Hi, we need a replacement battery cartridge for the 2U, 1,500 VA rack UPS that our service customers run. The batteries wear out in three to five years. One IT technician should be able to slide the old cartridge out of the front and the new one in, with only a screwdriver. Count on 4,000 a year, a works cost under 85 euros and at most 12 kg. It has to store 300 Wh or more and carry 1,000 W for three minutes. The charger is set for lead-acid: two separate 24 V strings, floated at 27 to 27.6 V each, cut-off 21 V. We buy batteries from whoever has stock, and their cases vary by 1 mm either way. Used cartridges come back to be emptied for recycling.

The UPS can't change. Its bay is 212 wide, 72 high and 335 mm deep. In mm from the bay's centreline and floor, seen from the front, its M4 fixing screws are 108.5 left, 30.5 and 45.5 up, and 108.5 right, 7 and 61.5 up. Its cable guard needs M3 threads in our front face 93.5 left, 7 up, and 59.5 right, 7 and 33.5 up. Its connector clamp needs two more, 9 behind that face, 24 up, 63 and 18.5 left. The plug is four genderless 15/45 A single-pole housings at 7.9 pitch, two red over two black, one string on the outer pair, the other on the inner, on a short lead.

People will yank it, so it must take a 70 N pull, and its own weight once, without a visible bend. It should survive a 30 g knock in transit. Keep bare live metal 3 mm from earthed metal, or put a barrier between. It lives in dry rooms. We're a general metalwork shop with welding, machining, presses, lasers, punching, folding and a paint line, plus the usual suppliers for mouldings, castings, die-cutting, electrical parts and fasteners.

## Design

**Which batteries the charger allows**

A float of 27 to 27.6 V per string suits two 12 V lead-acid batteries in series, at 13.5 to 13.8 V each. Lithium packs would need their own protection and a different charger. Four 12 V, 7 Ah batteries store 4 × 12 × 7 = 336 Wh. The 5 Ah size gives 240 Wh, which is too little. A 9 Ah size costs more for energy nobody asked for, so the cost aim settles it at 7 Ah. The usual case is 151 × 65 × 94 mm and weighs 2.2 kg.

At cut-off the four batteries give 42 V in series, so 1,000 W draws 1,000 / 42 = 24 A through each string. That figure sizes the wiring.

**Four batteries in a 72 mm slot**

Upright, a battery is 94 high and doesn't fit. On its side it is 65 high, and a sealed battery with its acid held in glass mat works that way. One row of four would be 4 × 94 = 376 deep, too long for the 335 bay. Two across and two deep take 188 × 302, which fits.

The terminals could face outward, but that makes two wiring lanes beside the steel sides, and the leads would have to cross in front of the batteries to reach the plug. Facing inward, all eight terminals share one channel 17 wide. The insulated receptacles on facing tabs are then 2.5 apart at their barrels.

**Two folded pieces within 210 mm**

Batteries and channel take 205 of width. A tray and a lid of 1.2 mm galvanised steel leave 207.6 inside a 210 body. If the lid's skirts lapped over the tray's sides, the body would be 212.4 wide and would not enter the bay. So the tray's sides stop 26 up, and the skirts stand on them, flush.

The stack in height is 1.2 floor, 0.4 tape, 65 battery, 1.2 free and 1.2 lid, which makes 69. Dry rooms let the zinc serve as the finish, so there is no painting to pay for.

**Holding cases that differ by 2 mm**

A foam pad under the lid would have to take up the whole 2 mm spread, and would bow a lid that is screwed only at front and rear. Instead, two strips of double-sided foam tape run under each string and hold a battery of any size. Each battery sits on 2 × 25 × 135 = 6,750 mm² of tape. At 30 g it pulls with 2.2 × 9.81 × 30 = 647 N, or about 0.1 MPa.

Steel places the batteries and backs the tape up:

- In front, two tabs folded from the floor touch the batteries, and two lid tabs stand 0.6 further on.
- Behind, the rear wall leaves 2.5, or 0.5 with the largest batteries.
- In the middle, two raised bridges 16.5 wide keep the channel open at the foot, and four lid tabs do so at the top.

For recycling, two screws free the lid and the batteries are pried off the tape. The jumpers must come off first and the bared upper tabs be covered, and each lower receptacle must stay on until its battery is out of the tray, so that the bar can't short the two tabs.

**A window that becomes plate and handle**

The leads need a way out, the clamp needs threads 9 behind the front face, and the technician needs something to pull. A bought handle and a separate bracket would add pieces and fasteners. Instead the front wall gets a window 139.5 wide and 41 high, and most of its metal is folded rather than scrapped. The left part goes back and down to form the connector plate. The right part comes forward and down as a handle 39.5 wide, with an open hem for the fingers.

The cartridge weighs 10.8 × 9.81 = 106 N. With a friction coefficient of 0.5 it slides at 53 N. With the full 106 N on the hem, 7.2 below the handle's shelf, the shelf sees 106 × 7.2 / (39.5 × 1.2² / 6) = 80 MPa. The window's corner is weaker, since only 24.5 of wall remains above the opening. A return along the top stiffens that strip, and the lid's front flange keeps the wall from folding outward.

**Finding the bay and stopping in it**

The floor slides on the bay's floor. The rear ends of sides and skirts turn in by 25° and take up 3 mm of offset each way, which helps one person line up nearly 11 kg. Ears on the front wall stop it. Behind three of the four holes, ears of the lid share the M4 screws, so these hold both pieces.

The five M3 threads for the UPS and the two for the lid run through 1.2 of wall and 1.2 of extruded collar, together the height of an M3 nut.

**24 A through the channel**

10 AWG wire has 5.26 mm², so it carries 24 / 5.26 = 4.6 A/mm². The poles are rated 45 A; the rating of the push-on terminals is still to be checked. Each string has a 30 A in-line fuse in the jumper between its two batteries. Film covers the floor under the terminals, in case a receptacle comes off and drops.

The four leads pass through a heat-shrink sleeve that is tied to a third, narrower bridge in the floor. A pull on the plug should end there and not at the battery tabs; the tie's grip on the leads at 70 N is to be tested. Toothed edge guards cover the window's top edge and the plate's edges beside the leads. The floor's front edge has none; the lowest lead passes about 2 above it. A hanging plug would lay the leads on that cut steel, and the red ones can roll off the black, so each of the four has a heat-shrink sleeve of its own, 16 long, where it crosses the edge.

**Making 4,000 a year**

That number doesn't justify press tools for two sheets of this size. The tray goes on the turret punch, which also forms its collars and bridges and taps the threads, and then on the brake. One thickness and one bend radius serve throughout. The hem is short, so that it passes the punch of the next bend.

The lid has no collars or bridges, so it is laser-cut and folded. Its ear holes start 0.1 from a bend and would distort, so they are drilled afterwards. Film and label are cut on a steel-rule die. Batteries, tape, wire, fuses, receptacles, plug parts, guards, ties, sleeves and screws are bought.

**Building it with a dead plug**

1. Push the edge guards on the tray, and stick in film and tape.
2. Finish the plug and its leads on the bench, with a sleeve shrunk on each lead for the floor's edge, lay them in through the window and tie them to the bridge.
3. Push each battery's lead on its lower tab above the tray, then press the battery on the tape.
4. Fit the fused jumpers on the upper tabs last, from above. Until then neither string is closed.
5. Lower the lid, drive the front screw and then the rear one, and stick on the label.

**Check against the brief**

- Energy: met, 336 Wh.
- 1,000 W for three minutes: to be tested with each make of battery.
- Strings and plug: met, two of 24 V, outer and inner poles.
- Mass: met, 10.8 kg.
- Bay: met. The body is 210 wide, 69.1 high over the label, and reaches about 325 behind the chassis face. Right at the mouth, the bends of the lid's ears use up the 1 mm of side clearance.
- Screw and thread positions: met. The upper right ear has no lid ear behind it and stands more than 1 mm off the chassis, so its screw must not be forced. That ear needs a 1.2 spacer behind it, which isn't in the model yet.
- Batteries 1 mm over or under: met in length and width, not shown in height. The largest leave 0.5 in length, 0.55 in width on each side and only 0.2 under the lid, which folding errors and sag can use up. The lid must be folded flat and its skirts made higher; the bay has 2.9 to spare.
- 70 N pull, and own weight once: to be tested. I expect the window's corner to yield locally under the full weight, with a set of a few hundredths of a millimetre. The handle is for pulling, not carrying.
- 30 g knock: to be tested on the tape. If that lets go, two batteries push 2 × 647 = 1,294 N on one front tab, whose strength must be worked out.
- Live metal: met, except at the open plug, whose contacts lie only 2 behind its mouth; it needs a cap, which isn't in the model yet. All four leads are sleeved at the floor's front edge. The lower tabs are 7 above the floor, and sleeves and film add barriers. A short across one battery's own two tabs would bypass the fuse.
- Swap by one person with a screwdriver: met. Only screws of the UPS are undone.
- Emptying for recycling: planned with a screwdriver and a pry bar; the force that parts the tape has yet to be measured.
- Cost: not costed; prices of sheet work, bought parts and assembly must be added up against the 85 euros before release. The 7 Ah size, unpainted sheet, the folded handle and plate, and the absence of press tools serve it.

design.py (build123d, millimetres) builds the pieces and their assembly, and ends with product, the parts list, where each made piece names the folder of its shop programs. Its other words: bodies: what moves as one, the first standing still; joins: how the copies of a body hold; flexible: thin and springy; cables: drawn only; order: each copy with the way it comes from, and how far; part_of: the larger machine; in_place: wound, tied or threaded where it sits; yearly: how many are made in a year; spec: the ratings, loads, sizes and flows of such a product; tools: tool points with their payload.

FILE: design.py
"""Slide-in battery cartridge for a 2U UPS: two fused 24 V strings in a folded steel tray and lid."""
from build123d import *


# Sheet; y = 0 is the face of the front wall
T = 1.2
BEND_R = 1
BEND_OUT = BEND_R + T
CORNER_R = 3
PINCH = 0.06  # how much tighter a push-on fit is than what it holds
HEIGHT = 69
DEPTH = 325.5  # takes two batteries that are each 1 over length
HALF_W = 105
NOSE_ANGLE, NOSE_L, NOSE_INSET = 25, 7, 4.5  # sides and skirts turn in round the rear corners, and lead into the bay

# Tray
FLOOR_HALF_W = 101.5
WALL_H = 65.5
RETURN_HALF_W, RETURN_L = 96, 8  # stiffens the front wall behind the lid's flange, and leads the flange on
SIDE_H = 26
SIDE_START, SIDE_END = 10, DEPTH - 3
WINDOW_LEFT, WINDOW_RIGHT = -86, 53.5
WINDOW_TOP = 41
FLOOR_EDGE = 3
PLATE_LEFT, PLATE_RIGHT = -82.5, -8.5
PLATE_Y, PLATE_BOTTOM = 9, 15.5
HANDLE_LEFT, HANDLE_RIGHT = 10.5, 50
HANDLE_OUT, HANDLE_BOTTOM = 9, 29
HEM_R, HEM_L = BEND_R, 2  # an open hem, so that the zinc doesn't crack, and short enough to pass the punch of the next bend
STOP_X, STOP_W, STOP_H = 53, 35, 10.5
STOP_Y = 19.8  # the face toward the battery
STOP_GAP, STOP_OPENING = 3, 16  # the opening's length
BRIDGE_Y, BRIDGE_L, BRIDGE_W, BRIDGE_H = 55, 28, 10, 5  # the leads are tied down here, so that a pull on the plug spares the tabs
SPACER_FROM_MIDDLE, SPACER_L, SPACER_W = 70, 50, 16.5  # two wide bridges keep the batteries out of the channel

# Ears: four holes for the M4 screws of the UPS, ISO 273 medium in the tray and coarse in the lid
EAR_HOLE_D, LID_EAR_HOLE_D, EAR_HOLE_X = 4.5, 4.8, 108.5
EAR_TIP, LID_EAR_TIP, EAR_R = 112, 113, 2
EAR_MARGIN = 4
LEFT_EAR, LOWER_EAR, UPPER_EAR = (-1, (30.5, 45.5)), (1, (7,)), (1, (WALL_H - EAR_MARGIN,))  # side, heights of the holes
TRAY_EARS, LID_EARS = (LEFT_EAR, LOWER_EAR, UPPER_EAR), (LEFT_EAR, LOWER_EAR)

# Tapped collars, ISO metric M3, as (x, z)
THREAD_D, THREAD_PITCH, COLLAR_H = 3, 0.5, 1.2  # wall and collar are as high as an M3 nut
GUARD_HOLES = ((-93.5, 7), (59.5, 7), (59.5, 33.5))  # for the cable guard of the UPS
CLAMP_HOLES = ((-63, 24), (-18.5, 24))  # for the connector clamp of the UPS
LID_HOLE = (3, 61.5)

# Lid
FLANGE_HALF_W, FLANGE_BOTTOM = 100.5, 57
LID_PLAY = 0.6  # along the tray, at the rear flange and behind the ears; the rear screw draws its wall out to the flange
LID_END = DEPTH + LID_PLAY
SKIRT_BOTTOM = SIDE_H  # the skirts stand on the sides of the tray, flush with them
LEG_BOTTOM, LEG_END = 3, SIDE_START - LID_PLAY / 2
LID_EAR_Y = T + LID_PLAY
SKIRT_START = LID_EAR_Y + BEND_OUT
SINK_D, SINK_HOLE = 5.4, 3.8
OPENING_W, OPENING_R = 40, 2
TAB_DROP = 9
TAB_W = OPENING_W - 3  # a relief at each end of the bend
FRONT_TAB_XS, FRONT_TAB_ROOT, FRONT_OPENING = (-47, 56), STOP_Y - LID_PLAY - BEND_OUT, 15.2  # long enough to pass the die of the brake
MID_TAB_YS, MID_TAB_ROOT, MID_OPENING = (86, 245), 5.5, 17.5

# Batteries, 12 V 7 Ah, each size +-1, with F2 quick-connect tabs 6.35 x 0.8
BATTERY_L, BATTERY_W, BATTERY_H, BATTERY_R = 151, 65, 94, 1.5
COVER_H, SEAM_W, SEAM_DEPTH = 13, 1.2, 0.6
BLADE_W, BLADE_T, BLADE_L = 6.35, 0.8, 10
BLADE_RISE, BLADE_PITCH, BLADE_FROM_END = 4, 45, 11
CHANNEL_W = SPACER_W + 0.5
RECEPTACLE_L, RECEPTACLE_GRIP = 24, 7.5
FUSE_L, FUSE_W, FUSE_T, FUSE_Z = 42, 12, 8, 28.5
WIRE_D, WIRE_ENTRY = 4, 6  # 10 AWG, thin-wall PVC

# Film on the floor of the channel, under the terminals
LINER_T, LINER_W, LINER_L = 0.25, 16, 86

# Double-sided tape, two strips under each string; it holds a battery of any size, and leaves room under the lid for the largest
TAPE_T, TAPE_W, TAPE_L, TAPE_XS = 0.4, 25, 270, (37, 88)

# Label, left blank
LABEL_W, LABEL_L, LABEL_T, LABEL_AT = 34, 76, 0.1, (81, 265)

# Edge guards
TOOTH_PITCH, TOOTH_W, TOOTH_H, GUARD_WALL = 2.6, 1.7, 2.7, 1
GUARD_PINCH = 0.3  # the teeth spring apart on the sheet
WINDOW_GUARD_X, SIDE_GUARD_Z, LOWER_GUARD_X = 2.5, 25, -18

# Plug: genderless 15/45 A single-pole housings, 7.9 x 7.9 x 24.6, which mate with the same in the UPS
POLE, POLE_L, POLE_BODY_L = 7.9, 24.6, 16.3
DOVETAIL_L, DOVETAIL_H, DOVETAIL_ROOT, DOVETAIL_TIP = 11.5, 0.6, 3.4, 4
PIN_D, PIN_AT = 2.4, 14
PIN_L, PIN_BORE = 6.4, 1.6
BARREL_D, BARREL_START, BARREL_END = 4.8, 2, 10
SPOON_W, SPOON_T, SPOON_END, HOOK_L, HOOK_H = 3.8, 0.8, 22.6, 1.2, 0.5
PLUG_AT, PLUG_TURN = (6.2, -33.7), -38

# Cable ties: strap width and thickness, and the head's length, width and height
TIE_W, TIE_T, TIE_HEAD, TIE_BACK = 2.5, 1, (5, 4.7, 3.6), 7
ANCHOR_W, ANCHOR_T, ANCHOR_HEAD = 4.8, 1.3, (8, 7.9, 5.6)
SLEEVE_T, SLEEVE_L = 1, 30  # round the leads, under the anchor tie
LEAD_SLEEVE_T, LEAD_SLEEVE_L = 0.6, 16  # round each lead, where it crosses the floor's front edge
LEAD_CROSSINGS = ((0.5, 27), (1, 5.5), (6, 17.5), (5, 11))  # x and z of each lead there

# Lid screws: DIN 965 M3 x 5
HEAD_D, HEAD_RIM, SCREW_L = 5.6, 0.35, 5

BATTERY_Z = T + TAPE_T + BATTERY_W / 2
PACK_MIDDLE = STOP_Y + BATTERY_L  # the batteries lie against their stops
LID_UNDER = HEIGHT - T
BUNDLE = 2 * (WIRE_D + SLEEVE_T)
BUNDLE_Z = BRIDGE_H + T + BUNDLE / 2
BRIDGES = [(BRIDGE_Y, BRIDGE_L, BRIDGE_W), *[(PACK_MIDDLE + row * SPACER_FROM_MIDDLE, SPACER_L, SPACER_W) for row in (-1, 1)]]


def folded(plane, *middle):
    """Section of the sheet about its middle line, with the bend radius at each corner."""
    with BuildSketch(plane) as section:
        with BuildLine():
            FilletPolyline(*middle, radius=BEND_R + T / 2)
        trace(line_width=T)
    return section.sketch


def span(u0, u1, v0, v1):
    """Rectangle between four edges."""
    return Pos((u0 + u1) / 2, (v0 + v1) / 2) * Rectangle(abs(u1 - u0), abs(v1 - v0), mode=Mode.PRIVATE)


def wall_at(y):
    """Plane across the cartridge at y, with x and z as its axes."""
    return Plane.XZ.offset(-y)


def ear_edges(heights):
    return min(heights) - EAR_MARGIN, max(heights) + EAR_MARGIN


def ear_holes(ears):
    return [(side * EAR_HOLE_X, z) for side, heights in ears for z in heights]


def make_tab(width, leg, angle=90, corner=CORNER_R):
    """A tab folded up from a sheet that lies on z = 0; its bend starts at y = 0, and leg is its straight length."""
    with BuildPart() as tab:
        with BuildSketch(Plane.YZ):
            with BuildLine():
                turn = JernArc((0, T / 2), (1, 0), BEND_R + T / 2, angle)
                end = turn @ 1 + leg * (turn % 1)
                Line(turn @ 1, end)
            trace(line_width=T)
        extrude(amount=width / 2, both=True)
        tip = tab.faces().sort_by_distance((0, end.X, end.Y))[0]
        fillet(tip.edges().sort_by(SortBy.LENGTH)[:2], corner)
    return tab.part


def make_noses(low, high):
    """The turned-in rear ends of both side walls, between two heights."""
    with BuildPart() as noses:
        with Locations(*[Pos(side * HALF_W, SIDE_END, (low + high) / 2) * Rot(0, -90 * side, 0) for side in (-1, 1)]):
            add(make_tab(high - low, NOSE_L, NOSE_ANGLE, EAR_R))
    return noses.part


def make_collar():
    """Extruded collar behind a wall whose face is z = 0."""
    with BuildPart() as collar:
        Cylinder((THREAD_D + T) / 2, T + COLLAR_H, align=(Align.CENTER, Align.CENTER, Align.MAX))
    return collar.part


def make_tray():
    m = T / 2
    with BuildPart() as tray:
        # floor, front wall and sides; the rear wall
        extrude(folded(Plane.YZ, (m, WALL_H), (m, m), (DEPTH - m, m), (DEPTH - m, WALL_H)), FLOOR_HALF_W, both=True)
        sides = folded(wall_at(SIDE_START), (m - HALF_W, SIDE_H), (m - HALF_W, m), (HALF_W - m, m), (HALF_W - m, SIDE_H))
        extrude(sides, SIDE_END - SIDE_START, dir=(0, 1, 0))
        add(make_noses(NOSE_INSET, SIDE_H))

        # full width of the front wall, with its ears
        with BuildSketch(wall_at(T)) as front:
            add(span(-HALF_W, HALF_W, BEND_OUT, WALL_H))
            for side, heights in TRAY_EARS:
                add(span(side * HALF_W, side * EAR_TIP, *ear_edges(heights)))
            fillet([v for v in front.vertices() if abs(v.X) > EAR_HOLE_X], EAR_R)
            with Locations(*ear_holes(TRAY_EARS)):
                Circle(EAR_HOLE_D / 2, mode=Mode.SUBTRACT)
        extrude(amount=T)

        # return along the top of the front wall
        with Locations(Plane((0, 0, WALL_H), x_dir=(-1, 0, 0), z_dir=(0, 1, 0))):
            add(make_tab(2 * RETURN_HALF_W, RETURN_L - BEND_OUT, corner=EAR_R))

        # window, open through the bend
        with BuildSketch(wall_at(FLOOR_EDGE)):
            add(span(WINDOW_LEFT, WINDOW_RIGHT, 0, WINDOW_TOP))
        extrude(amount=FLOOR_EDGE, mode=Mode.SUBTRACT)

        # connector plate, folded back out of the window
        shelf = WINDOW_TOP - BEND_R - m
        plate = folded(Plane.YZ.offset(PLATE_LEFT), (m, WINDOW_TOP + T), (m, shelf), (PLATE_Y + m, shelf), (PLATE_Y + m, PLATE_BOTTOM))
        extrude(plate, PLATE_RIGHT - PLATE_LEFT, dir=(1, 0, 0))
        fillet(tray.edges().filter_by(Axis.Y).filter_by_position(Axis.Z, PLATE_BOTTOM - m, PLATE_BOTTOM + m), CORNER_R)

        # handle, folded forward out of the window and hemmed
        lip, hem_z = m - HANDLE_OUT, HANDLE_BOTTOM + T + HEM_R
        handle_end = Plane.YZ.offset(HANDLE_LEFT)
        extrude(folded(handle_end, (m, WINDOW_TOP + T), (m, shelf), (lip, shelf), (lip, hem_z)), HANDLE_RIGHT - HANDLE_LEFT, dir=(1, 0, 0))
        with BuildSketch(handle_end):
            with BuildLine():
                turn = JernArc((lip, hem_z), (0, -1), HEM_R + m, 180)
                Line(turn @ 1, turn @ 1 + (0, HEM_L))
            trace(line_width=T)
        extrude(amount=HANDLE_RIGHT - HANDLE_LEFT, dir=(1, 0, 0))

        # battery stops, folded up out of the floor
        roots = [(x, STOP_Y - BEND_OUT) for x in (-STOP_X, STOP_X)]
        with BuildSketch():
            with Locations(*roots):
                Rectangle(STOP_W + 2 * STOP_GAP, STOP_OPENING, align=(Align.CENTER, Align.MIN))
        extrude(amount=T, mode=Mode.SUBTRACT)
        with Locations(*roots):
            add(make_tab(STOP_W, STOP_H - BEND_OUT))

        # bridges along the channel: one for the tie that holds the leads, two between the batteries
        for middle, length, width in BRIDGES:
            with Locations((0, middle, T / 2)):
                Box(width, length, T, mode=Mode.SUBTRACT)
            with BuildSketch(Plane.YZ):
                half = length / 2
                under = [(middle + y, z) for y, z in ((-half, 0), (BRIDGE_H - half, BRIDGE_H), (half - BRIDGE_H, BRIDGE_H), (half, 0))]
                Polygon(*under, *[(y, z + T) for y, z in under[::-1]], align=None)
            extrude(amount=width / 2, both=True)

        # tapped collars; the one in the rear wall
        rear_face = Plane((0, DEPTH, 0), x_dir=(1, 0, 0), z_dir=(0, 1, 0))
        for face, holes in ((wall_at(0), (*GUARD_HOLES, LID_HOLE)), (wall_at(PLATE_Y), CLAMP_HOLES), (rear_face, [(LID_HOLE[0], -LID_HOLE[1])])):
            with Locations(face), Locations(*holes):
                add(make_collar())
                Hole(THREAD_D / 2, T + COLLAR_H)
    return tray.part


def lid_tabs():
    """Root of each tab on the top of the lid (y points into its opening, z down), and the opening's length."""
    front = [(Pos(x, FRONT_TAB_ROOT, HEIGHT) * Rot(0, 180, 0), FRONT_OPENING) for x in FRONT_TAB_XS]
    middle = [(Pos(side * MID_TAB_ROOT, y, HEIGHT) * Rot(0, 0, -90 * side) * Rot(0, 180, 0), MID_OPENING) for y in MID_TAB_YS for side in (-1, 1)]
    return front + middle


def make_lid():
    m = T / 2
    top, skirt = HEIGHT - m, HALF_W - m
    with BuildPart() as lid:
        # top and front flange; the rear flange
        flanges = folded(Plane.YZ, (-m, FLANGE_BOTTOM), (-m, top), (LID_END + m, top), (LID_END + m, FLANGE_BOTTOM))
        extrude(flanges, FLANGE_HALF_W, both=True)
        fillet(lid.edges().filter_by(Axis.Y).group_by(Axis.Z)[0], CORNER_R)

        for bottom, end in ((SKIRT_BOTTOM, SIDE_END), (LEG_BOTTOM, LEG_END)):
            skirts = folded(wall_at(SKIRT_START), (-skirt, bottom), (-skirt, top), (skirt, top), (skirt, bottom))
            extrude(skirts, end - SKIRT_START, dir=(0, 1, 0))
        add(make_noses(SKIRT_BOTTOM, HEIGHT - NOSE_INSET))

        # ears, folded out behind those of the tray
        for side, heights in LID_EARS:
            low, high = ear_edges(heights)
            ear = folded(Plane.XY.offset(low), (side * skirt, SKIRT_START + T), (side * skirt, LID_EAR_Y + m), (side * LID_EAR_TIP, LID_EAR_Y + m))
            extrude(ear, high - low, dir=(0, 0, 1))
        fillet([e for e in lid.edges().filter_by(Axis.Y) if abs(e.center().X) > EAR_HOLE_X], EAR_R)
        with Locations(wall_at(LID_EAR_Y)), Locations(*ear_holes(LID_EARS)):
            Hole(LID_EAR_HOLE_D / 2, T)

        # openings, and the tabs folded down out of them
        for root, length in lid_tabs():
            with BuildSketch(Plane(root)) as opening:
                Rectangle(OPENING_W, length, align=(Align.CENTER, Align.MIN))
                fillet(opening.vertices().group_by(Axis.Y)[-1], OPENING_R)
            extrude(amount=T, mode=Mode.SUBTRACT)
            add(root * make_tab(TAB_W, TAB_DROP - BEND_OUT))

        # countersinks for the lid screws
        with Locations(*screw_seats()):
            CounterSinkHole(SINK_HOLE / 2, SINK_D / 2, T, counter_sink_angle=90)
    return lid.part


def screw_seats():
    x, z = LID_HOLE
    return [Pos(x, -T, z) * Rot(90, 0, 0), Pos(x, LID_END + T, z) * Rot(-90, 0, 0)]


def make_liner():
    with BuildPart() as liner:
        with BuildSketch():
            RectangleRounded(LINER_W, LINER_L, CORNER_R)
        extrude(amount=LINER_T)
    return liner.part


def make_tape():
    with BuildPart() as tape:
        Box(TAPE_W, TAPE_L, TAPE_T, align=(Align.CENTER, Align.CENTER, Align.MIN))
    return tape.part


def make_label():
    with BuildPart() as label:
        with BuildSketch():
            Ellipse(LABEL_W / 2, LABEL_L / 2)
        extrude(amount=LABEL_T)
    return label.part


def make_battery():
    """Upright on z = 0, with both tabs at the +x end and plus toward -y: on the left, seen from that end."""
    post = BATTERY_L / 2 - BLADE_FROM_END
    with BuildPart() as battery:
        Box(BATTERY_L, BATTERY_W, BATTERY_H, align=(Align.CENTER, Align.CENTER, Align.MIN))
        fillet(battery.edges(), BATTERY_R)
        with BuildSketch(Plane.XY.offset(BATTERY_H - COVER_H)):  # seam between case and cover
            Rectangle(BATTERY_L, BATTERY_W)
            RectangleRounded(BATTERY_L - 2 * SEAM_DEPTH, BATTERY_W - 2 * SEAM_DEPTH, BATTERY_R, mode=Mode.SUBTRACT)
        extrude(amount=-SEAM_W, mode=Mode.SUBTRACT)
        for y in (-BLADE_PITCH / 2, BLADE_PITCH / 2):
            with BuildSketch(Plane.XZ.offset(-y)):
                with BuildLine():
                    FilletPolyline((post, BATTERY_H), (post, BATTERY_H + BLADE_RISE), (post - BLADE_L, BATTERY_H + BLADE_RISE), radius=1.5 * BLADE_T)
                trace(line_width=BLADE_T)
            extrude(amount=BLADE_W / 2, both=True)
    return battery.part


def make_receptacle():
    """Fully insulated push-on receptacle for a 6.35 x 0.8 tab; its mouth is at the origin, the wire leaves toward +x."""
    sleeve_w, sleeve_t, sleeve_l, barrel_d = 9.5, 4.5, 12, 6.5
    with BuildPart() as receptacle:
        with BuildSketch(Plane.YZ):
            RectangleRounded(sleeve_w, sleeve_t, 1.2)
        extrude(amount=sleeve_l)
        with BuildSketch(Plane.YZ.offset(RECEPTACLE_L)):
            Circle(barrel_d / 2)
        extrude(amount=sleeve_l - RECEPTACLE_L)
        with BuildSketch(Plane.YZ):
            Rectangle(BLADE_W, BLADE_T - PINCH)
        extrude(amount=RECEPTACLE_GRIP, mode=Mode.SUBTRACT)
        with Locations(Plane.YZ.offset(RECEPTACLE_L)):
            Hole(WIRE_D / 2, WIRE_ENTRY)
    return receptacle.part


def make_fuse():
    """In-line fuse in its sleeve, along y, with a crimp barrel in each end."""
    with BuildPart() as fuse:
        Box(FUSE_T, FUSE_L, FUSE_W)
        fillet(fuse.edges(), FUSE_T / 5)
        with Locations(Plane.XZ.offset(FUSE_L / 2), Plane.XZ.offset(-FUSE_L / 2)):
            Hole(WIRE_D / 2, WIRE_ENTRY)
    return fuse.part


def make_guard(teeth):
    """Toothed edging along x; the edge of the sheet lies on z = 0, between the two rows of teeth."""
    gap = T - GUARD_PINCH
    with BuildPart() as guard:
        with BuildSketch(Plane.XZ):
            with GridLocations(TOOTH_PITCH, 0, teeth, 1):
                RectangleRounded(TOOTH_W, 2 * TOOTH_H, 0.4 * TOOTH_W)
            split(bisect_by=Plane.XZ, keep=Keep.BOTTOM)
            Rectangle((teeth - 1) * TOOTH_PITCH + TOOTH_W, GUARD_WALL, align=(Align.CENTER, Align.MAX))
        extrude(amount=gap / 2 + GUARD_WALL, both=True)
        Box(teeth * TOOTH_PITCH, gap, TOOTH_H, align=(Align.CENTER, Align.CENTER, Align.MIN), mode=Mode.SUBTRACT)
    return guard.part


def make_window_guard():
    return make_guard(6)


def make_plate_guard():
    return make_guard(5)


def make_housing():
    """One pole; the wire enters at x = 0. The hood is toward +y and takes the tongue of the mate."""
    half = POLE / 2
    hood_h, hood_wall = 7.5, 0.75
    tongue_h, tongue_t, tongue_y, tongue_end = 5.6, 2.5, -0.2, 24
    with BuildPart() as housing:
        with BuildSketch(Plane.YZ):
            RectangleRounded(POLE, POLE, 0.3)
        extrude(amount=POLE_BODY_L)

        # dovetails: ribs on two faces, grooves in the other two
        for angle in (0, -90):
            for base, tight, how in ((half, 0, Mode.ADD), (-half, PINCH, Mode.SUBTRACT)):
                root, tip = (DOVETAIL_ROOT - tight) / 2, (DOVETAIL_TIP - tight) / 2
                with BuildSketch(Plane.YZ):
                    Polygon((-root, base), (root, base), (tip, base + DOVETAIL_H), (-tip, base + DOVETAIL_H), align=None, rotation=angle)
                extrude(amount=DOVETAIL_L, mode=how)

        # half holes for a locking pin
        with Locations((PIN_AT, 0, half), (PIN_AT, 0, -half)):
            Cylinder(PIN_D / 2, POLE, rotation=(90, 0, 0), mode=Mode.SUBTRACT)

        # hood and tongue
        with BuildSketch(Plane.YZ.offset(POLE_BODY_L)) as hood:
            add(span(0, half, -hood_h / 2, hood_h / 2))
            fillet(hood.vertices().group_by(Axis.X)[-1], 0.5)
            add(span(0, half - hood_wall, hood_wall - hood_h / 2, hood_h / 2 - hood_wall), mode=Mode.SUBTRACT)
        extrude(amount=POLE_L - POLE_BODY_L)
        with BuildSketch(Plane.YZ.offset(POLE_BODY_L)):
            add(span(tongue_y - tongue_t, tongue_y, -tongue_h / 2, tongue_h / 2))
        extrude(amount=tongue_end - POLE_BODY_L)
        chamfer(housing.edges(Select.LAST).group_by(Axis.X)[-1], 0.3)

        # room for the barrel, and the seat of the contact on the leaf spring, behind whose end it hooks
        with BuildSketch(Plane.YZ):
            RectangleRounded(BARREL_D + 0.2, BARREL_D + 0.2, 1)
        extrude(amount=BARREL_END, mode=Mode.SUBTRACT)
        with BuildSketch():
            add(span(BARREL_END, SPOON_END + 0.1, -SPOON_T, SPOON_T))
            add(span(SPOON_END - HOOK_L, SPOON_END + 0.1, -SPOON_T - HOOK_H, 0))
        extrude(amount=SPOON_W / 2 + 0.1, both=True, mode=Mode.SUBTRACT)
    return housing.part


def make_contact():
    """45 A crimp contact, in the coordinates of its housing."""
    with BuildPart() as contact:
        with BuildSketch(Plane.YZ.offset(BARREL_START)):
            Circle(BARREL_D / 2)
        extrude(amount=BARREL_END - BARREL_START)
        with BuildSketch():
            add(span(BARREL_END, SPOON_END, -SPOON_T, 0))
            add(span(SPOON_END - HOOK_L, SPOON_END, -SPOON_T - HOOK_H, 0))
        extrude(amount=SPOON_W / 2, both=True)
        with Locations(Plane.YZ.offset(BARREL_START)):
            Hole(WIRE_D / 2, WIRE_ENTRY)
    return contact.part


def make_plug_pin():
    """Rolled pin that keeps two housings from sliding out of their dovetail; along y."""
    with BuildPart() as pin:
        with BuildSketch(Plane.XZ):
            Circle((PIN_D + PINCH) / 2)
            Circle(PIN_BORE / 2, mode=Mode.SUBTRACT)
        extrude(amount=PIN_L / 2, both=True)
    return pin.part

def make_sleeve():
    """As shrunk on four leads that run along y."""
    with BuildPart() as sleeve:
        with BuildSketch(Plane.XZ):
            RectangleRounded(BUNDLE, BUNDLE, WIRE_D / 2 + SLEEVE_T)
            RectangleRounded(2 * WIRE_D, 2 * WIRE_D, WIRE_D / 2, mode=Mode.SUBTRACT)
        extrude(amount=SLEEVE_L / 2, both=True)
    return sleeve.part


def make_lead_sleeve():
    """As shrunk on one lead that runs along y."""
    with BuildPart() as sleeve:
        with BuildSketch(Plane.XZ):
            Circle(WIRE_D / 2 + LEAD_SLEEVE_T)
            Circle(WIRE_D / 2, mode=Mode.SUBTRACT)
        extrude(amount=LEAD_SLEEVE_L / 2, both=True)
    return sleeve.part


def make_anchor_tie():
    """Drawn round the bridge, whose underside is z = 0, and the sleeve on it; the head is on top."""
    height = T + BUNDLE
    with BuildPart() as tie:
        with BuildSketch(Plane.XZ) as strap:
            add(span(-BRIDGE_W / 2, BRIDGE_W / 2, 0, height))
            fillet(strap.vertices().group_by(Axis.Y)[-1], WIRE_D / 2 + SLEEVE_T)
            bundle = strap.face()
            offset(amount=ANCHOR_T)
            add(bundle, mode=Mode.SUBTRACT)
        extrude(amount=ANCHOR_W / 2, both=True)
        with Locations((0, 0, height)):
            Box(*ANCHOR_HEAD, align=(Align.CENTER, Align.CENTER, Align.MIN))
        with Locations((0, 0, height + ANCHOR_T)):  # the slot of the pawl and the tail
            Box(3 * ANCHOR_T, ANCHOR_W + 0.6, ANCHOR_HEAD[2], align=(Align.CENTER, Align.CENTER, Align.MIN), mode=Mode.SUBTRACT)
    return tie.part


def make_tie():
    """Drawn round two leads that run along x, one above the other; the head is toward -y."""
    head_l, head_w, head_h = TIE_HEAD
    with BuildPart() as tie:
        with Locations((0, -(WIRE_D + head_h) / 2, WIRE_D / 2)):
            Box(head_w, head_h, head_l)
            fillet(tie.edges(), TIE_T / 2)
        with Locations((0, -WIRE_D / 2 - head_h, WIRE_D / 2)):  # the slot where the tail is cut off
            Box(TIE_W + 0.6, 2 * TIE_T, 2 * TIE_T, mode=Mode.SUBTRACT)
        with BuildSketch(Plane.YZ):
            SlotCenterToCenter(WIRE_D, WIRE_D + 2 * TIE_T, rotation=90)
            SlotCenterToCenter(WIRE_D, WIRE_D, rotation=90, mode=Mode.SUBTRACT)
        extrude(amount=TIE_W / 2, both=True)
    return tie.part


def make_screw():
    """Countersunk screw with a cross recess; z = 0 is the face of the sheet that it sits in."""
    cone_top = (HEAD_D - SINK_D) / 2
    top = cone_top + HEAD_RIM
    with BuildPart() as screw:
        with BuildSketch(Plane.XZ):
            Polygon((0, top), (0, top - SCREW_L), (THREAD_D / 2, top - SCREW_L), (THREAD_D / 2, (THREAD_D - SINK_D) / 2),
                    (HEAD_D / 2, cone_top), (HEAD_D / 2, top), align=None)
        revolve(axis=Axis.Z)
        for plane in (Plane.XZ, Plane.YZ):
            with BuildSketch(plane):
                Polygon((-1.5, top), (-0.4, top - 1.8), (0.4, top - 1.8), (1.5, top), align=None)
            extrude(amount=0.35, both=True, mode=Mode.SUBTRACT)
    return screw.part


# Places. The batteries lie on their sides, with their tabs in the middle of the channel.
SEATS = [(side, row) for side in (-1, 1) for row in (-1, 1)]  # left and right; front and rear
batteries = [Plane((side * (CHANNEL_W / 2 + BATTERY_H), PACK_MIDDLE + row * BATTERY_L / 2, BATTERY_Z), x_dir=(0, -row, 0), z_dir=(-side, 0, 0)).location
             for side, row in SEATS]
LANE_X = CHANNEL_W / 2 - BLADE_RISE
MOUTH = BLADE_FROM_END + BLADE_L - RECEPTACLE_GRIP
LOW_Z, HIGH_Z = BATTERY_Z - BLADE_PITCH / 2, BATTERY_Z + BLADE_PITCH / 2
receptacles = [Plane((side * LANE_X, PACK_MIDDLE + row * MOUTH, z), x_dir=(0, row, 0), z_dir=(-side, 0, 0)).location
               for side, row in SEATS for z in (LOW_Z, HIGH_Z)]
plug = Pos(*PLUG_AT) * Rot(0, 0, PLUG_TURN)
poles = [plug * Pos(0, 0, (k + 0.5) * POLE) for k in range(4)]  # from the bottom: black, black, red, red
tie_place = plug * Pos(-TIE_BACK, 1, 2 * POLE) * Rot(0, 0, -20)

if __name__ == "__main__":
    battery, receptacle, fuse, housing, contact = make_battery(), make_receptacle(), make_fuse(), make_housing(), make_contact()
    tape, plate_guard, screw, pin, lead_sleeve = make_tape(), make_plate_guard(), make_screw(), make_plug_pin(), make_lead_sleeve()
    assembly = Compound(children=[
        Location() * make_tray(),  # Tray-1
        Location() * make_lid(),  # Lid-1
        *[seat * screw for seat in screw_seats()],  # Lid screw
        Location((0, PACK_MIDDLE, T)) * make_liner(),  # Liner-1
        *[Location((side * x, PACK_MIDDLE, T)) * tape for side in (-1, 1) for x in TAPE_XS],  # Tape
        Location((*LABEL_AT, HEIGHT)) * make_label(),  # Label-1
        *[place * battery for place in batteries],  # Battery
        *[place * receptacle for place in receptacles],  # Receptacle
        *[Location((side * LANE_X, PACK_MIDDLE, FUSE_Z)) * fuse for side in (-1, 1)],  # Fuse
        Location((WINDOW_GUARD_X, T / 2, WINDOW_TOP)) * make_window_guard(),  # Window guard-1
        Location((LOWER_GUARD_X, PLATE_Y + T / 2, PLATE_BOTTOM)) * plate_guard,  # Plate guard-1
        Location((PLATE_RIGHT, PLATE_Y + T / 2, SIDE_GUARD_Z), (0, -90, 0)) * plate_guard,  # Plate guard-2
        *[place * housing for place in poles[:2]],  # Black housing
        *[place * housing for place in poles[2:]],  # Red housing
        *[place * contact for place in poles],  # Contact
        *[plug * Pos(PIN_AT, 0, k * POLE) * pin for k in (1, 2, 3)],  # Plug pin
        tie_place * make_tie(),  # Cable tie-1
        Location((0, BRIDGE_Y, BUNDLE_Z)) * make_sleeve(),  # Sleeve-1
        *[Location((x, FLOOR_EDGE, z)) * lead_sleeve for x, z in LEAD_CROSSINGS],  # Lead sleeve
        Location((0, BRIDGE_Y, BRIDGE_H)) * make_anchor_tie(),  # Anchor tie-1
    ])

# Wiring. Each side is a 24 V string: its lower tabs feed one red and one black pole, its upper ones are linked through its fuse
FORWARD, BACK, UP, DOWN = (0, -1, 0), (0, 1, 0), (0, 0, 1), (0, 0, -1)
WIRE_OUT = MOUTH + RECEPTACLE_L  # from the middle of the pack to where a wire leaves its receptacle
LOOP_R = (HIGH_Z - FUSE_Z) / 2  # of a wire that turns back
LOOP_BACK, RETURN_Z = 50, 19.5  # a rear lead turns behind the jumper, and comes back between the fuse and the lower tabs
ARCH_Y, ARCH_Z = 100, 40  # a front lead has slack, so that it is pushed on while its battery is above the tray


def wire(colour, *stations):
    return {"d": WIRE_D, "finish": f"{colour} plastic", "through": [["cartridge", list(at), list(way)] for at, way in stations]}


def along(place, x, z=0):
    """Station on the x axis of a place."""
    return tuple((place * Pos(x, 0, z)).position), tuple(place.x_axis.direction)


def from_tab(side, row, z):
    return [((side * LANE_X, PACK_MIDDLE + row * reach, z), (0, row, 0)) for reach in (WIRE_OUT - WIRE_ENTRY, WIRE_OUT)]


def turn_back(side, row, reach, z, rise):
    x, y = side * LANE_X, PACK_MIDDLE + row * reach
    return [((x, y + row * LOOP_R, z + rise * LOOP_R), (0, 0, rise)), ((x, y, z + 2 * rise * LOOP_R), (0, -row, 0))]


def from_rear(side):
    reach = WIRE_OUT + LOOP_BACK
    return [*from_tab(side, 1, LOW_Z), ((side * LANE_X, PACK_MIDDLE + reach, LOW_Z), BACK), *turn_back(side, 1, reach, LOW_Z, 1),
            *[((side * WIRE_D / 2, PACK_MIDDLE + row * WIRE_OUT, RETURN_Z), FORWARD) for row in (1, -1)]]


def from_front(side):
    x, z = side * (CHANNEL_W - WIRE_D) / 2, (LOW_Z + ARCH_Z) / 2
    return [*from_tab(side, -1, LOW_Z), ((x, ARCH_Y + LOOP_R, z), (0, -1, 3)), ((x, ARCH_Y, ARCH_Z), FORWARD), ((x, ARCH_Y - LOOP_R, z), (0, -1, -3))]


def through_sleeve(side, layer):
    return [((side * WIRE_D / 2, BRIDGE_Y + end * SLEEVE_L / 2, BUNDLE_Z + layer * WIRE_D / 2), FORWARD) for end in (1, -1)]


def over_edge(n):
    x, z = LEAD_CROSSINGS[n]
    return [((x, FLOOR_EDGE + end * LEAD_SLEEVE_L / 2, z), FORWARD) for end in (1, -1)]


def into_pole(k):
    return [along(poles[k], 0), along(poles[k], BARREL_START + WIRE_ENTRY)]


jumpers = [wire("black", *from_tab(side, row, HIGH_Z), *turn_back(side, row, WIRE_OUT, HIGH_Z, -1),
                ((side * LANE_X, PACK_MIDDLE + row * (FUSE_L / 2 - WIRE_ENTRY), FUSE_Z), (0, -row, 0))) for side, row in SEATS]
RED = "#a01028"
# The lower tab is plus on the left front and the right rear battery, and minus on the other two
leads = [
    wire(RED, *from_front(-1), *through_sleeve(-1, 1), *over_edge(0), *into_pole(3)),
    wire("black", *from_rear(-1), *through_sleeve(-1, -1), *over_edge(1), ((1, -20, 4.5), FORWARD), *into_pole(0)),
    wire(RED, *from_rear(1), *through_sleeve(1, 1), *over_edge(2), along(tie_place, 0, WIRE_D / 2), *into_pole(2)),
    wire("black", *from_front(1), ((6, 80, 12.5), (-1, -4, -4)), *through_sleeve(1, -1), *over_edge(3), along(tie_place, 0, -WIRE_D / 2), *into_pole(1)),
]

STEEL = {"material": "galvanised steel DX51D", "finish": "zinc steel"}
GUARD = {"bought": "toothed edge guard strip for 1.2 mm sheet, nylon V0, cut to length", "material": "PA6 V0", "finish": "#d8dbe0 plastic", "grams": 0.1, "flexible": True}
HOUSING = {"bought": "genderless single-pole connector housing 15/45 A 600 V, with its leaf spring", "material": "PC V0", "grams": 1.2}
STACK = ["Black housing-1", "Black housing-2", "Red housing-1", "Red housing-2"]
AMPS = 24  # in each string, at 1000 W and 10.5 V a battery

product = {
    "name": "UPS battery cartridge, 4 x 12 V 7 Ah",
    "yearly": 4000,
    "part_of": "2U rack UPS",
    "pieces": {
        # tray and lid are also deburred on a belt before they are folded
        "Tray": {"folder": "tray", **STEEL},
        "Lid": {"folder": "lid", **STEEL},
        "Liner": {"folder": "liner", "material": "PC V0", "finish": "black plastic"},
        "Label": {"folder": "label", "material": "PET", "finish": "white plastic"},
        "Lid screw": {"bought": "DIN 965 M3x5 countersunk screw, cross recess, with locking patch", "material": "steel", "finish": "blackened steel", "grams": 0.4,
                      "threads": [{"male": True, "d": THREAD_D, "pitch": THREAD_PITCH, "from": [0, 0, -T], "to": [0, 0, (HEAD_D - SINK_D) / 2 + HEAD_RIM - SCREW_L]}]},
        "Battery": {"bought": "sealed lead-acid battery 12 V 7 Ah, 151 x 65 x 94, F2 tabs", "material": "ABS V0", "finish": "#b4b0b0 plastic", "grams": 2200},
        "Receptacle": {"bought": "fully insulated push-on crimp terminal 6.35 x 0.8 for 10 AWG, spring clip of tinned brass, nylon V0 sleeve", "material": "brass", "finish": "#2c5560 plastic", "grams": 1.8},
        "Fuse": {"bought": "in-line fuse 30 A 58 V DC, breaks 1 kA, sleeved, with crimp barrels", "finish": "black plastic", "grams": 8},
        "Tape": {"bought": "double-sided acrylic foam tape 25 x 0.4, cut to length", "material": "foam", "finish": "grey foam", "grams": 2.2},
        "Sleeve": {"bought": "heat-shrink sleeve 12/4, flame-retardant polyolefin, 600 V, cut to length", "material": "polyolefin", "finish": "black plastic", "grams": 1.2, "flexible": True},
        "Lead sleeve": {"bought": "heat-shrink sleeve 6/2, flame-retardant polyolefin, 600 V, cut to length", "material": "polyolefin", "finish": "black plastic", "grams": 0.2, "flexible": True},
        "Window guard": GUARD,
        "Plate guard": GUARD,
        "Black housing": {**HOUSING, "finish": "black plastic"},
        "Red housing": {**HOUSING, "finish": "#e0201c plastic"},
        "Contact": {"bought": "45 A crimp contact for 10 AWG, tinned copper", "material": "copper", "finish": "tin", "grams": 1.2},
        "Plug pin": {"bought": "rolled retaining pin 2.4 x 6.4 for 15/45 A housings", "material": "spring steel", "finish": "blackened steel", "grams": 0.1},
        "Anchor tie": {"bought": "cable tie 4.8 x 200, nylon V0, 220 N", "material": "PA6 V0", "finish": "black plastic", "grams": 0.6, "flexible": True},
        "Cable tie": {"bought": "cable tie 2.5 x 100, nylon V0, 80 N", "material": "PA6 V0", "finish": "black plastic", "grams": 0.3, "flexible": True},
    },
    "bodies": {"cartridge": ["Tray-1"]},
    "joins": [
        ["Anchor tie-1", "Tray-1", "tie"], ["Anchor tie-1", "Sleeve-1", "tie"],  # under the bridge and round the sleeved leads
        # film and tape are self-adhesive
        ["Liner-1", "Tray-1", "glue"], ["Label-1", "Lid-1", "glue"],
        *[[f"Tape-{n}", "Tray-1", "glue"] for n in range(1, 5)],
        *[[f"Battery-{b}", f"Tape-{n}", "glue"] for pair in ((1, 2), (3, 4)) for b in pair for n in pair],
        *[[guard, "Tray-1", "clamp"] for guard in ("Window guard-1", "Plate guard-1", "Plate guard-2")],
        # receptacles are sprung on the tabs; contacts click over their leaf springs
        *[[f"Receptacle-{n + 1}", f"Battery-{n // 2 + 1}", "clamp"] for n in range(8)],
        *[[f"Contact-{n}", name, "snap"] for n, name in enumerate(STACK, 1)],
        # the dovetails slide together stiffly, and each is locked by a pin that springs against both housings
        *[[upper, lower, "press"] for lower, upper in zip(STACK, STACK[1:])],
        *[[f"Plug pin-{n}", lower, "press"] for n, lower in enumerate(STACK[:-1], 1)],
    ],
    "cables": leads + jumpers,  # crimped at both ends
    "order": [
        {"put": ["Tray-1"]},
        {"put": ["Window guard-1", "Plate guard-1"], "from": DOWN, "travel": 5},
        {"put": ["Plate guard-2"], "from": [1, 0, 0], "travel": 5},
        {"put": ["Liner-1", *[f"Tape-{n}" for n in range(1, 5)]], "from": UP, "travel": 80},
        # the harness is finished on the bench, with every contact in its housing, and tied into the empty tray
        {"group": "plug", "steps": [
            {"put": STACK[:1]},
            *[{"put": [name], "from": tuple(plug.x_axis.direction), "travel": 30} for name in STACK[1:]],
            {"put": [f"Plug pin-{n}" for n in (1, 2, 3)], "from": tuple(-plug.y_axis.direction), "travel": 15},
            {"put": [f"Contact-{n}" for n in range(1, 5)], "from": tuple(-plug.x_axis.direction), "travel": 30}]},
        {"put": ["@plug"], "from": FORWARD, "travel": 40},
        {"put": [f"Lead sleeve-{n}" for n in range(1, 5)], "from": FORWARD, "travel": 15},  # they come in on the leads, already shrunk
        {"put": ["Sleeve-1"], "from": UP, "travel": 80},
        {"put": ["Anchor tie-1", "Cable tie-1"], "in_place": "tied"},
        # each battery gets its lead above the tray, and is pressed on the tape; both strings are still open
        *[step for n, (side, row) in enumerate(SEATS, 1) for step in (
            {"group": f"battery {n}", "steps": [{"put": [f"Battery-{n}"]}, {"put": [f"Receptacle-{2 * n - 1}"], "from": [0, row, 0], "travel": 15}]},
            {"put": [f"@battery {n}"], "from": UP, "travel": 80})],
        # the jumpers close the strings last, from above; each fuse hangs in its jumper, and dips in ahead of the tabs
        {"put": ["Fuse-1", "Fuse-2"], "path": [[0, -50, 0], [0, 0, 60]]},
        *[{"put": [f"Receptacle-{2 * n}"], "path": [[0, 10 * row, 0], [0, 0, 30]]} for n, (side, row) in enumerate(SEATS, 1)],
        {"put": ["Lid-1"], "from": UP, "travel": 80},
        {"put": ["Lid screw-1"], "from": FORWARD, "travel": 15},
        {"put": ["Lid screw-2"], "from": BACK, "travel": 15},
        {"put": ["Label-1"], "from": UP, "travel": 10},
    ],
    "spec": {
        "volts": 24, "watts": 1000,  # the volts of one string and the watts of both; in series the UPS sees 48 V
        "grams": 10800, "size": [None, None, HEIGHT],
        "mates": [["Tray-1", "M3"]],
        "swap": {"pull": FORWARD, "grip": "Tray-1", "tools": True},  # the screws that are undone belong to the UPS
        "amps": {f"Contact-{n}": AMPS for n in range(1, 5)},
        # the whole weight of the cartridge, on fingertips behind the hem
        "loads": [{"on": "Tray-1", "newtons": 106, "way": FORWARD, "at": [(HANDLE_LEFT + HANDLE_RIGHT) / 2, 2 * (T + HEM_R) - HANDLE_OUT, HANDLE_BOTTOM + T + HEM_R + HEM_L / 2]}],
    },
}
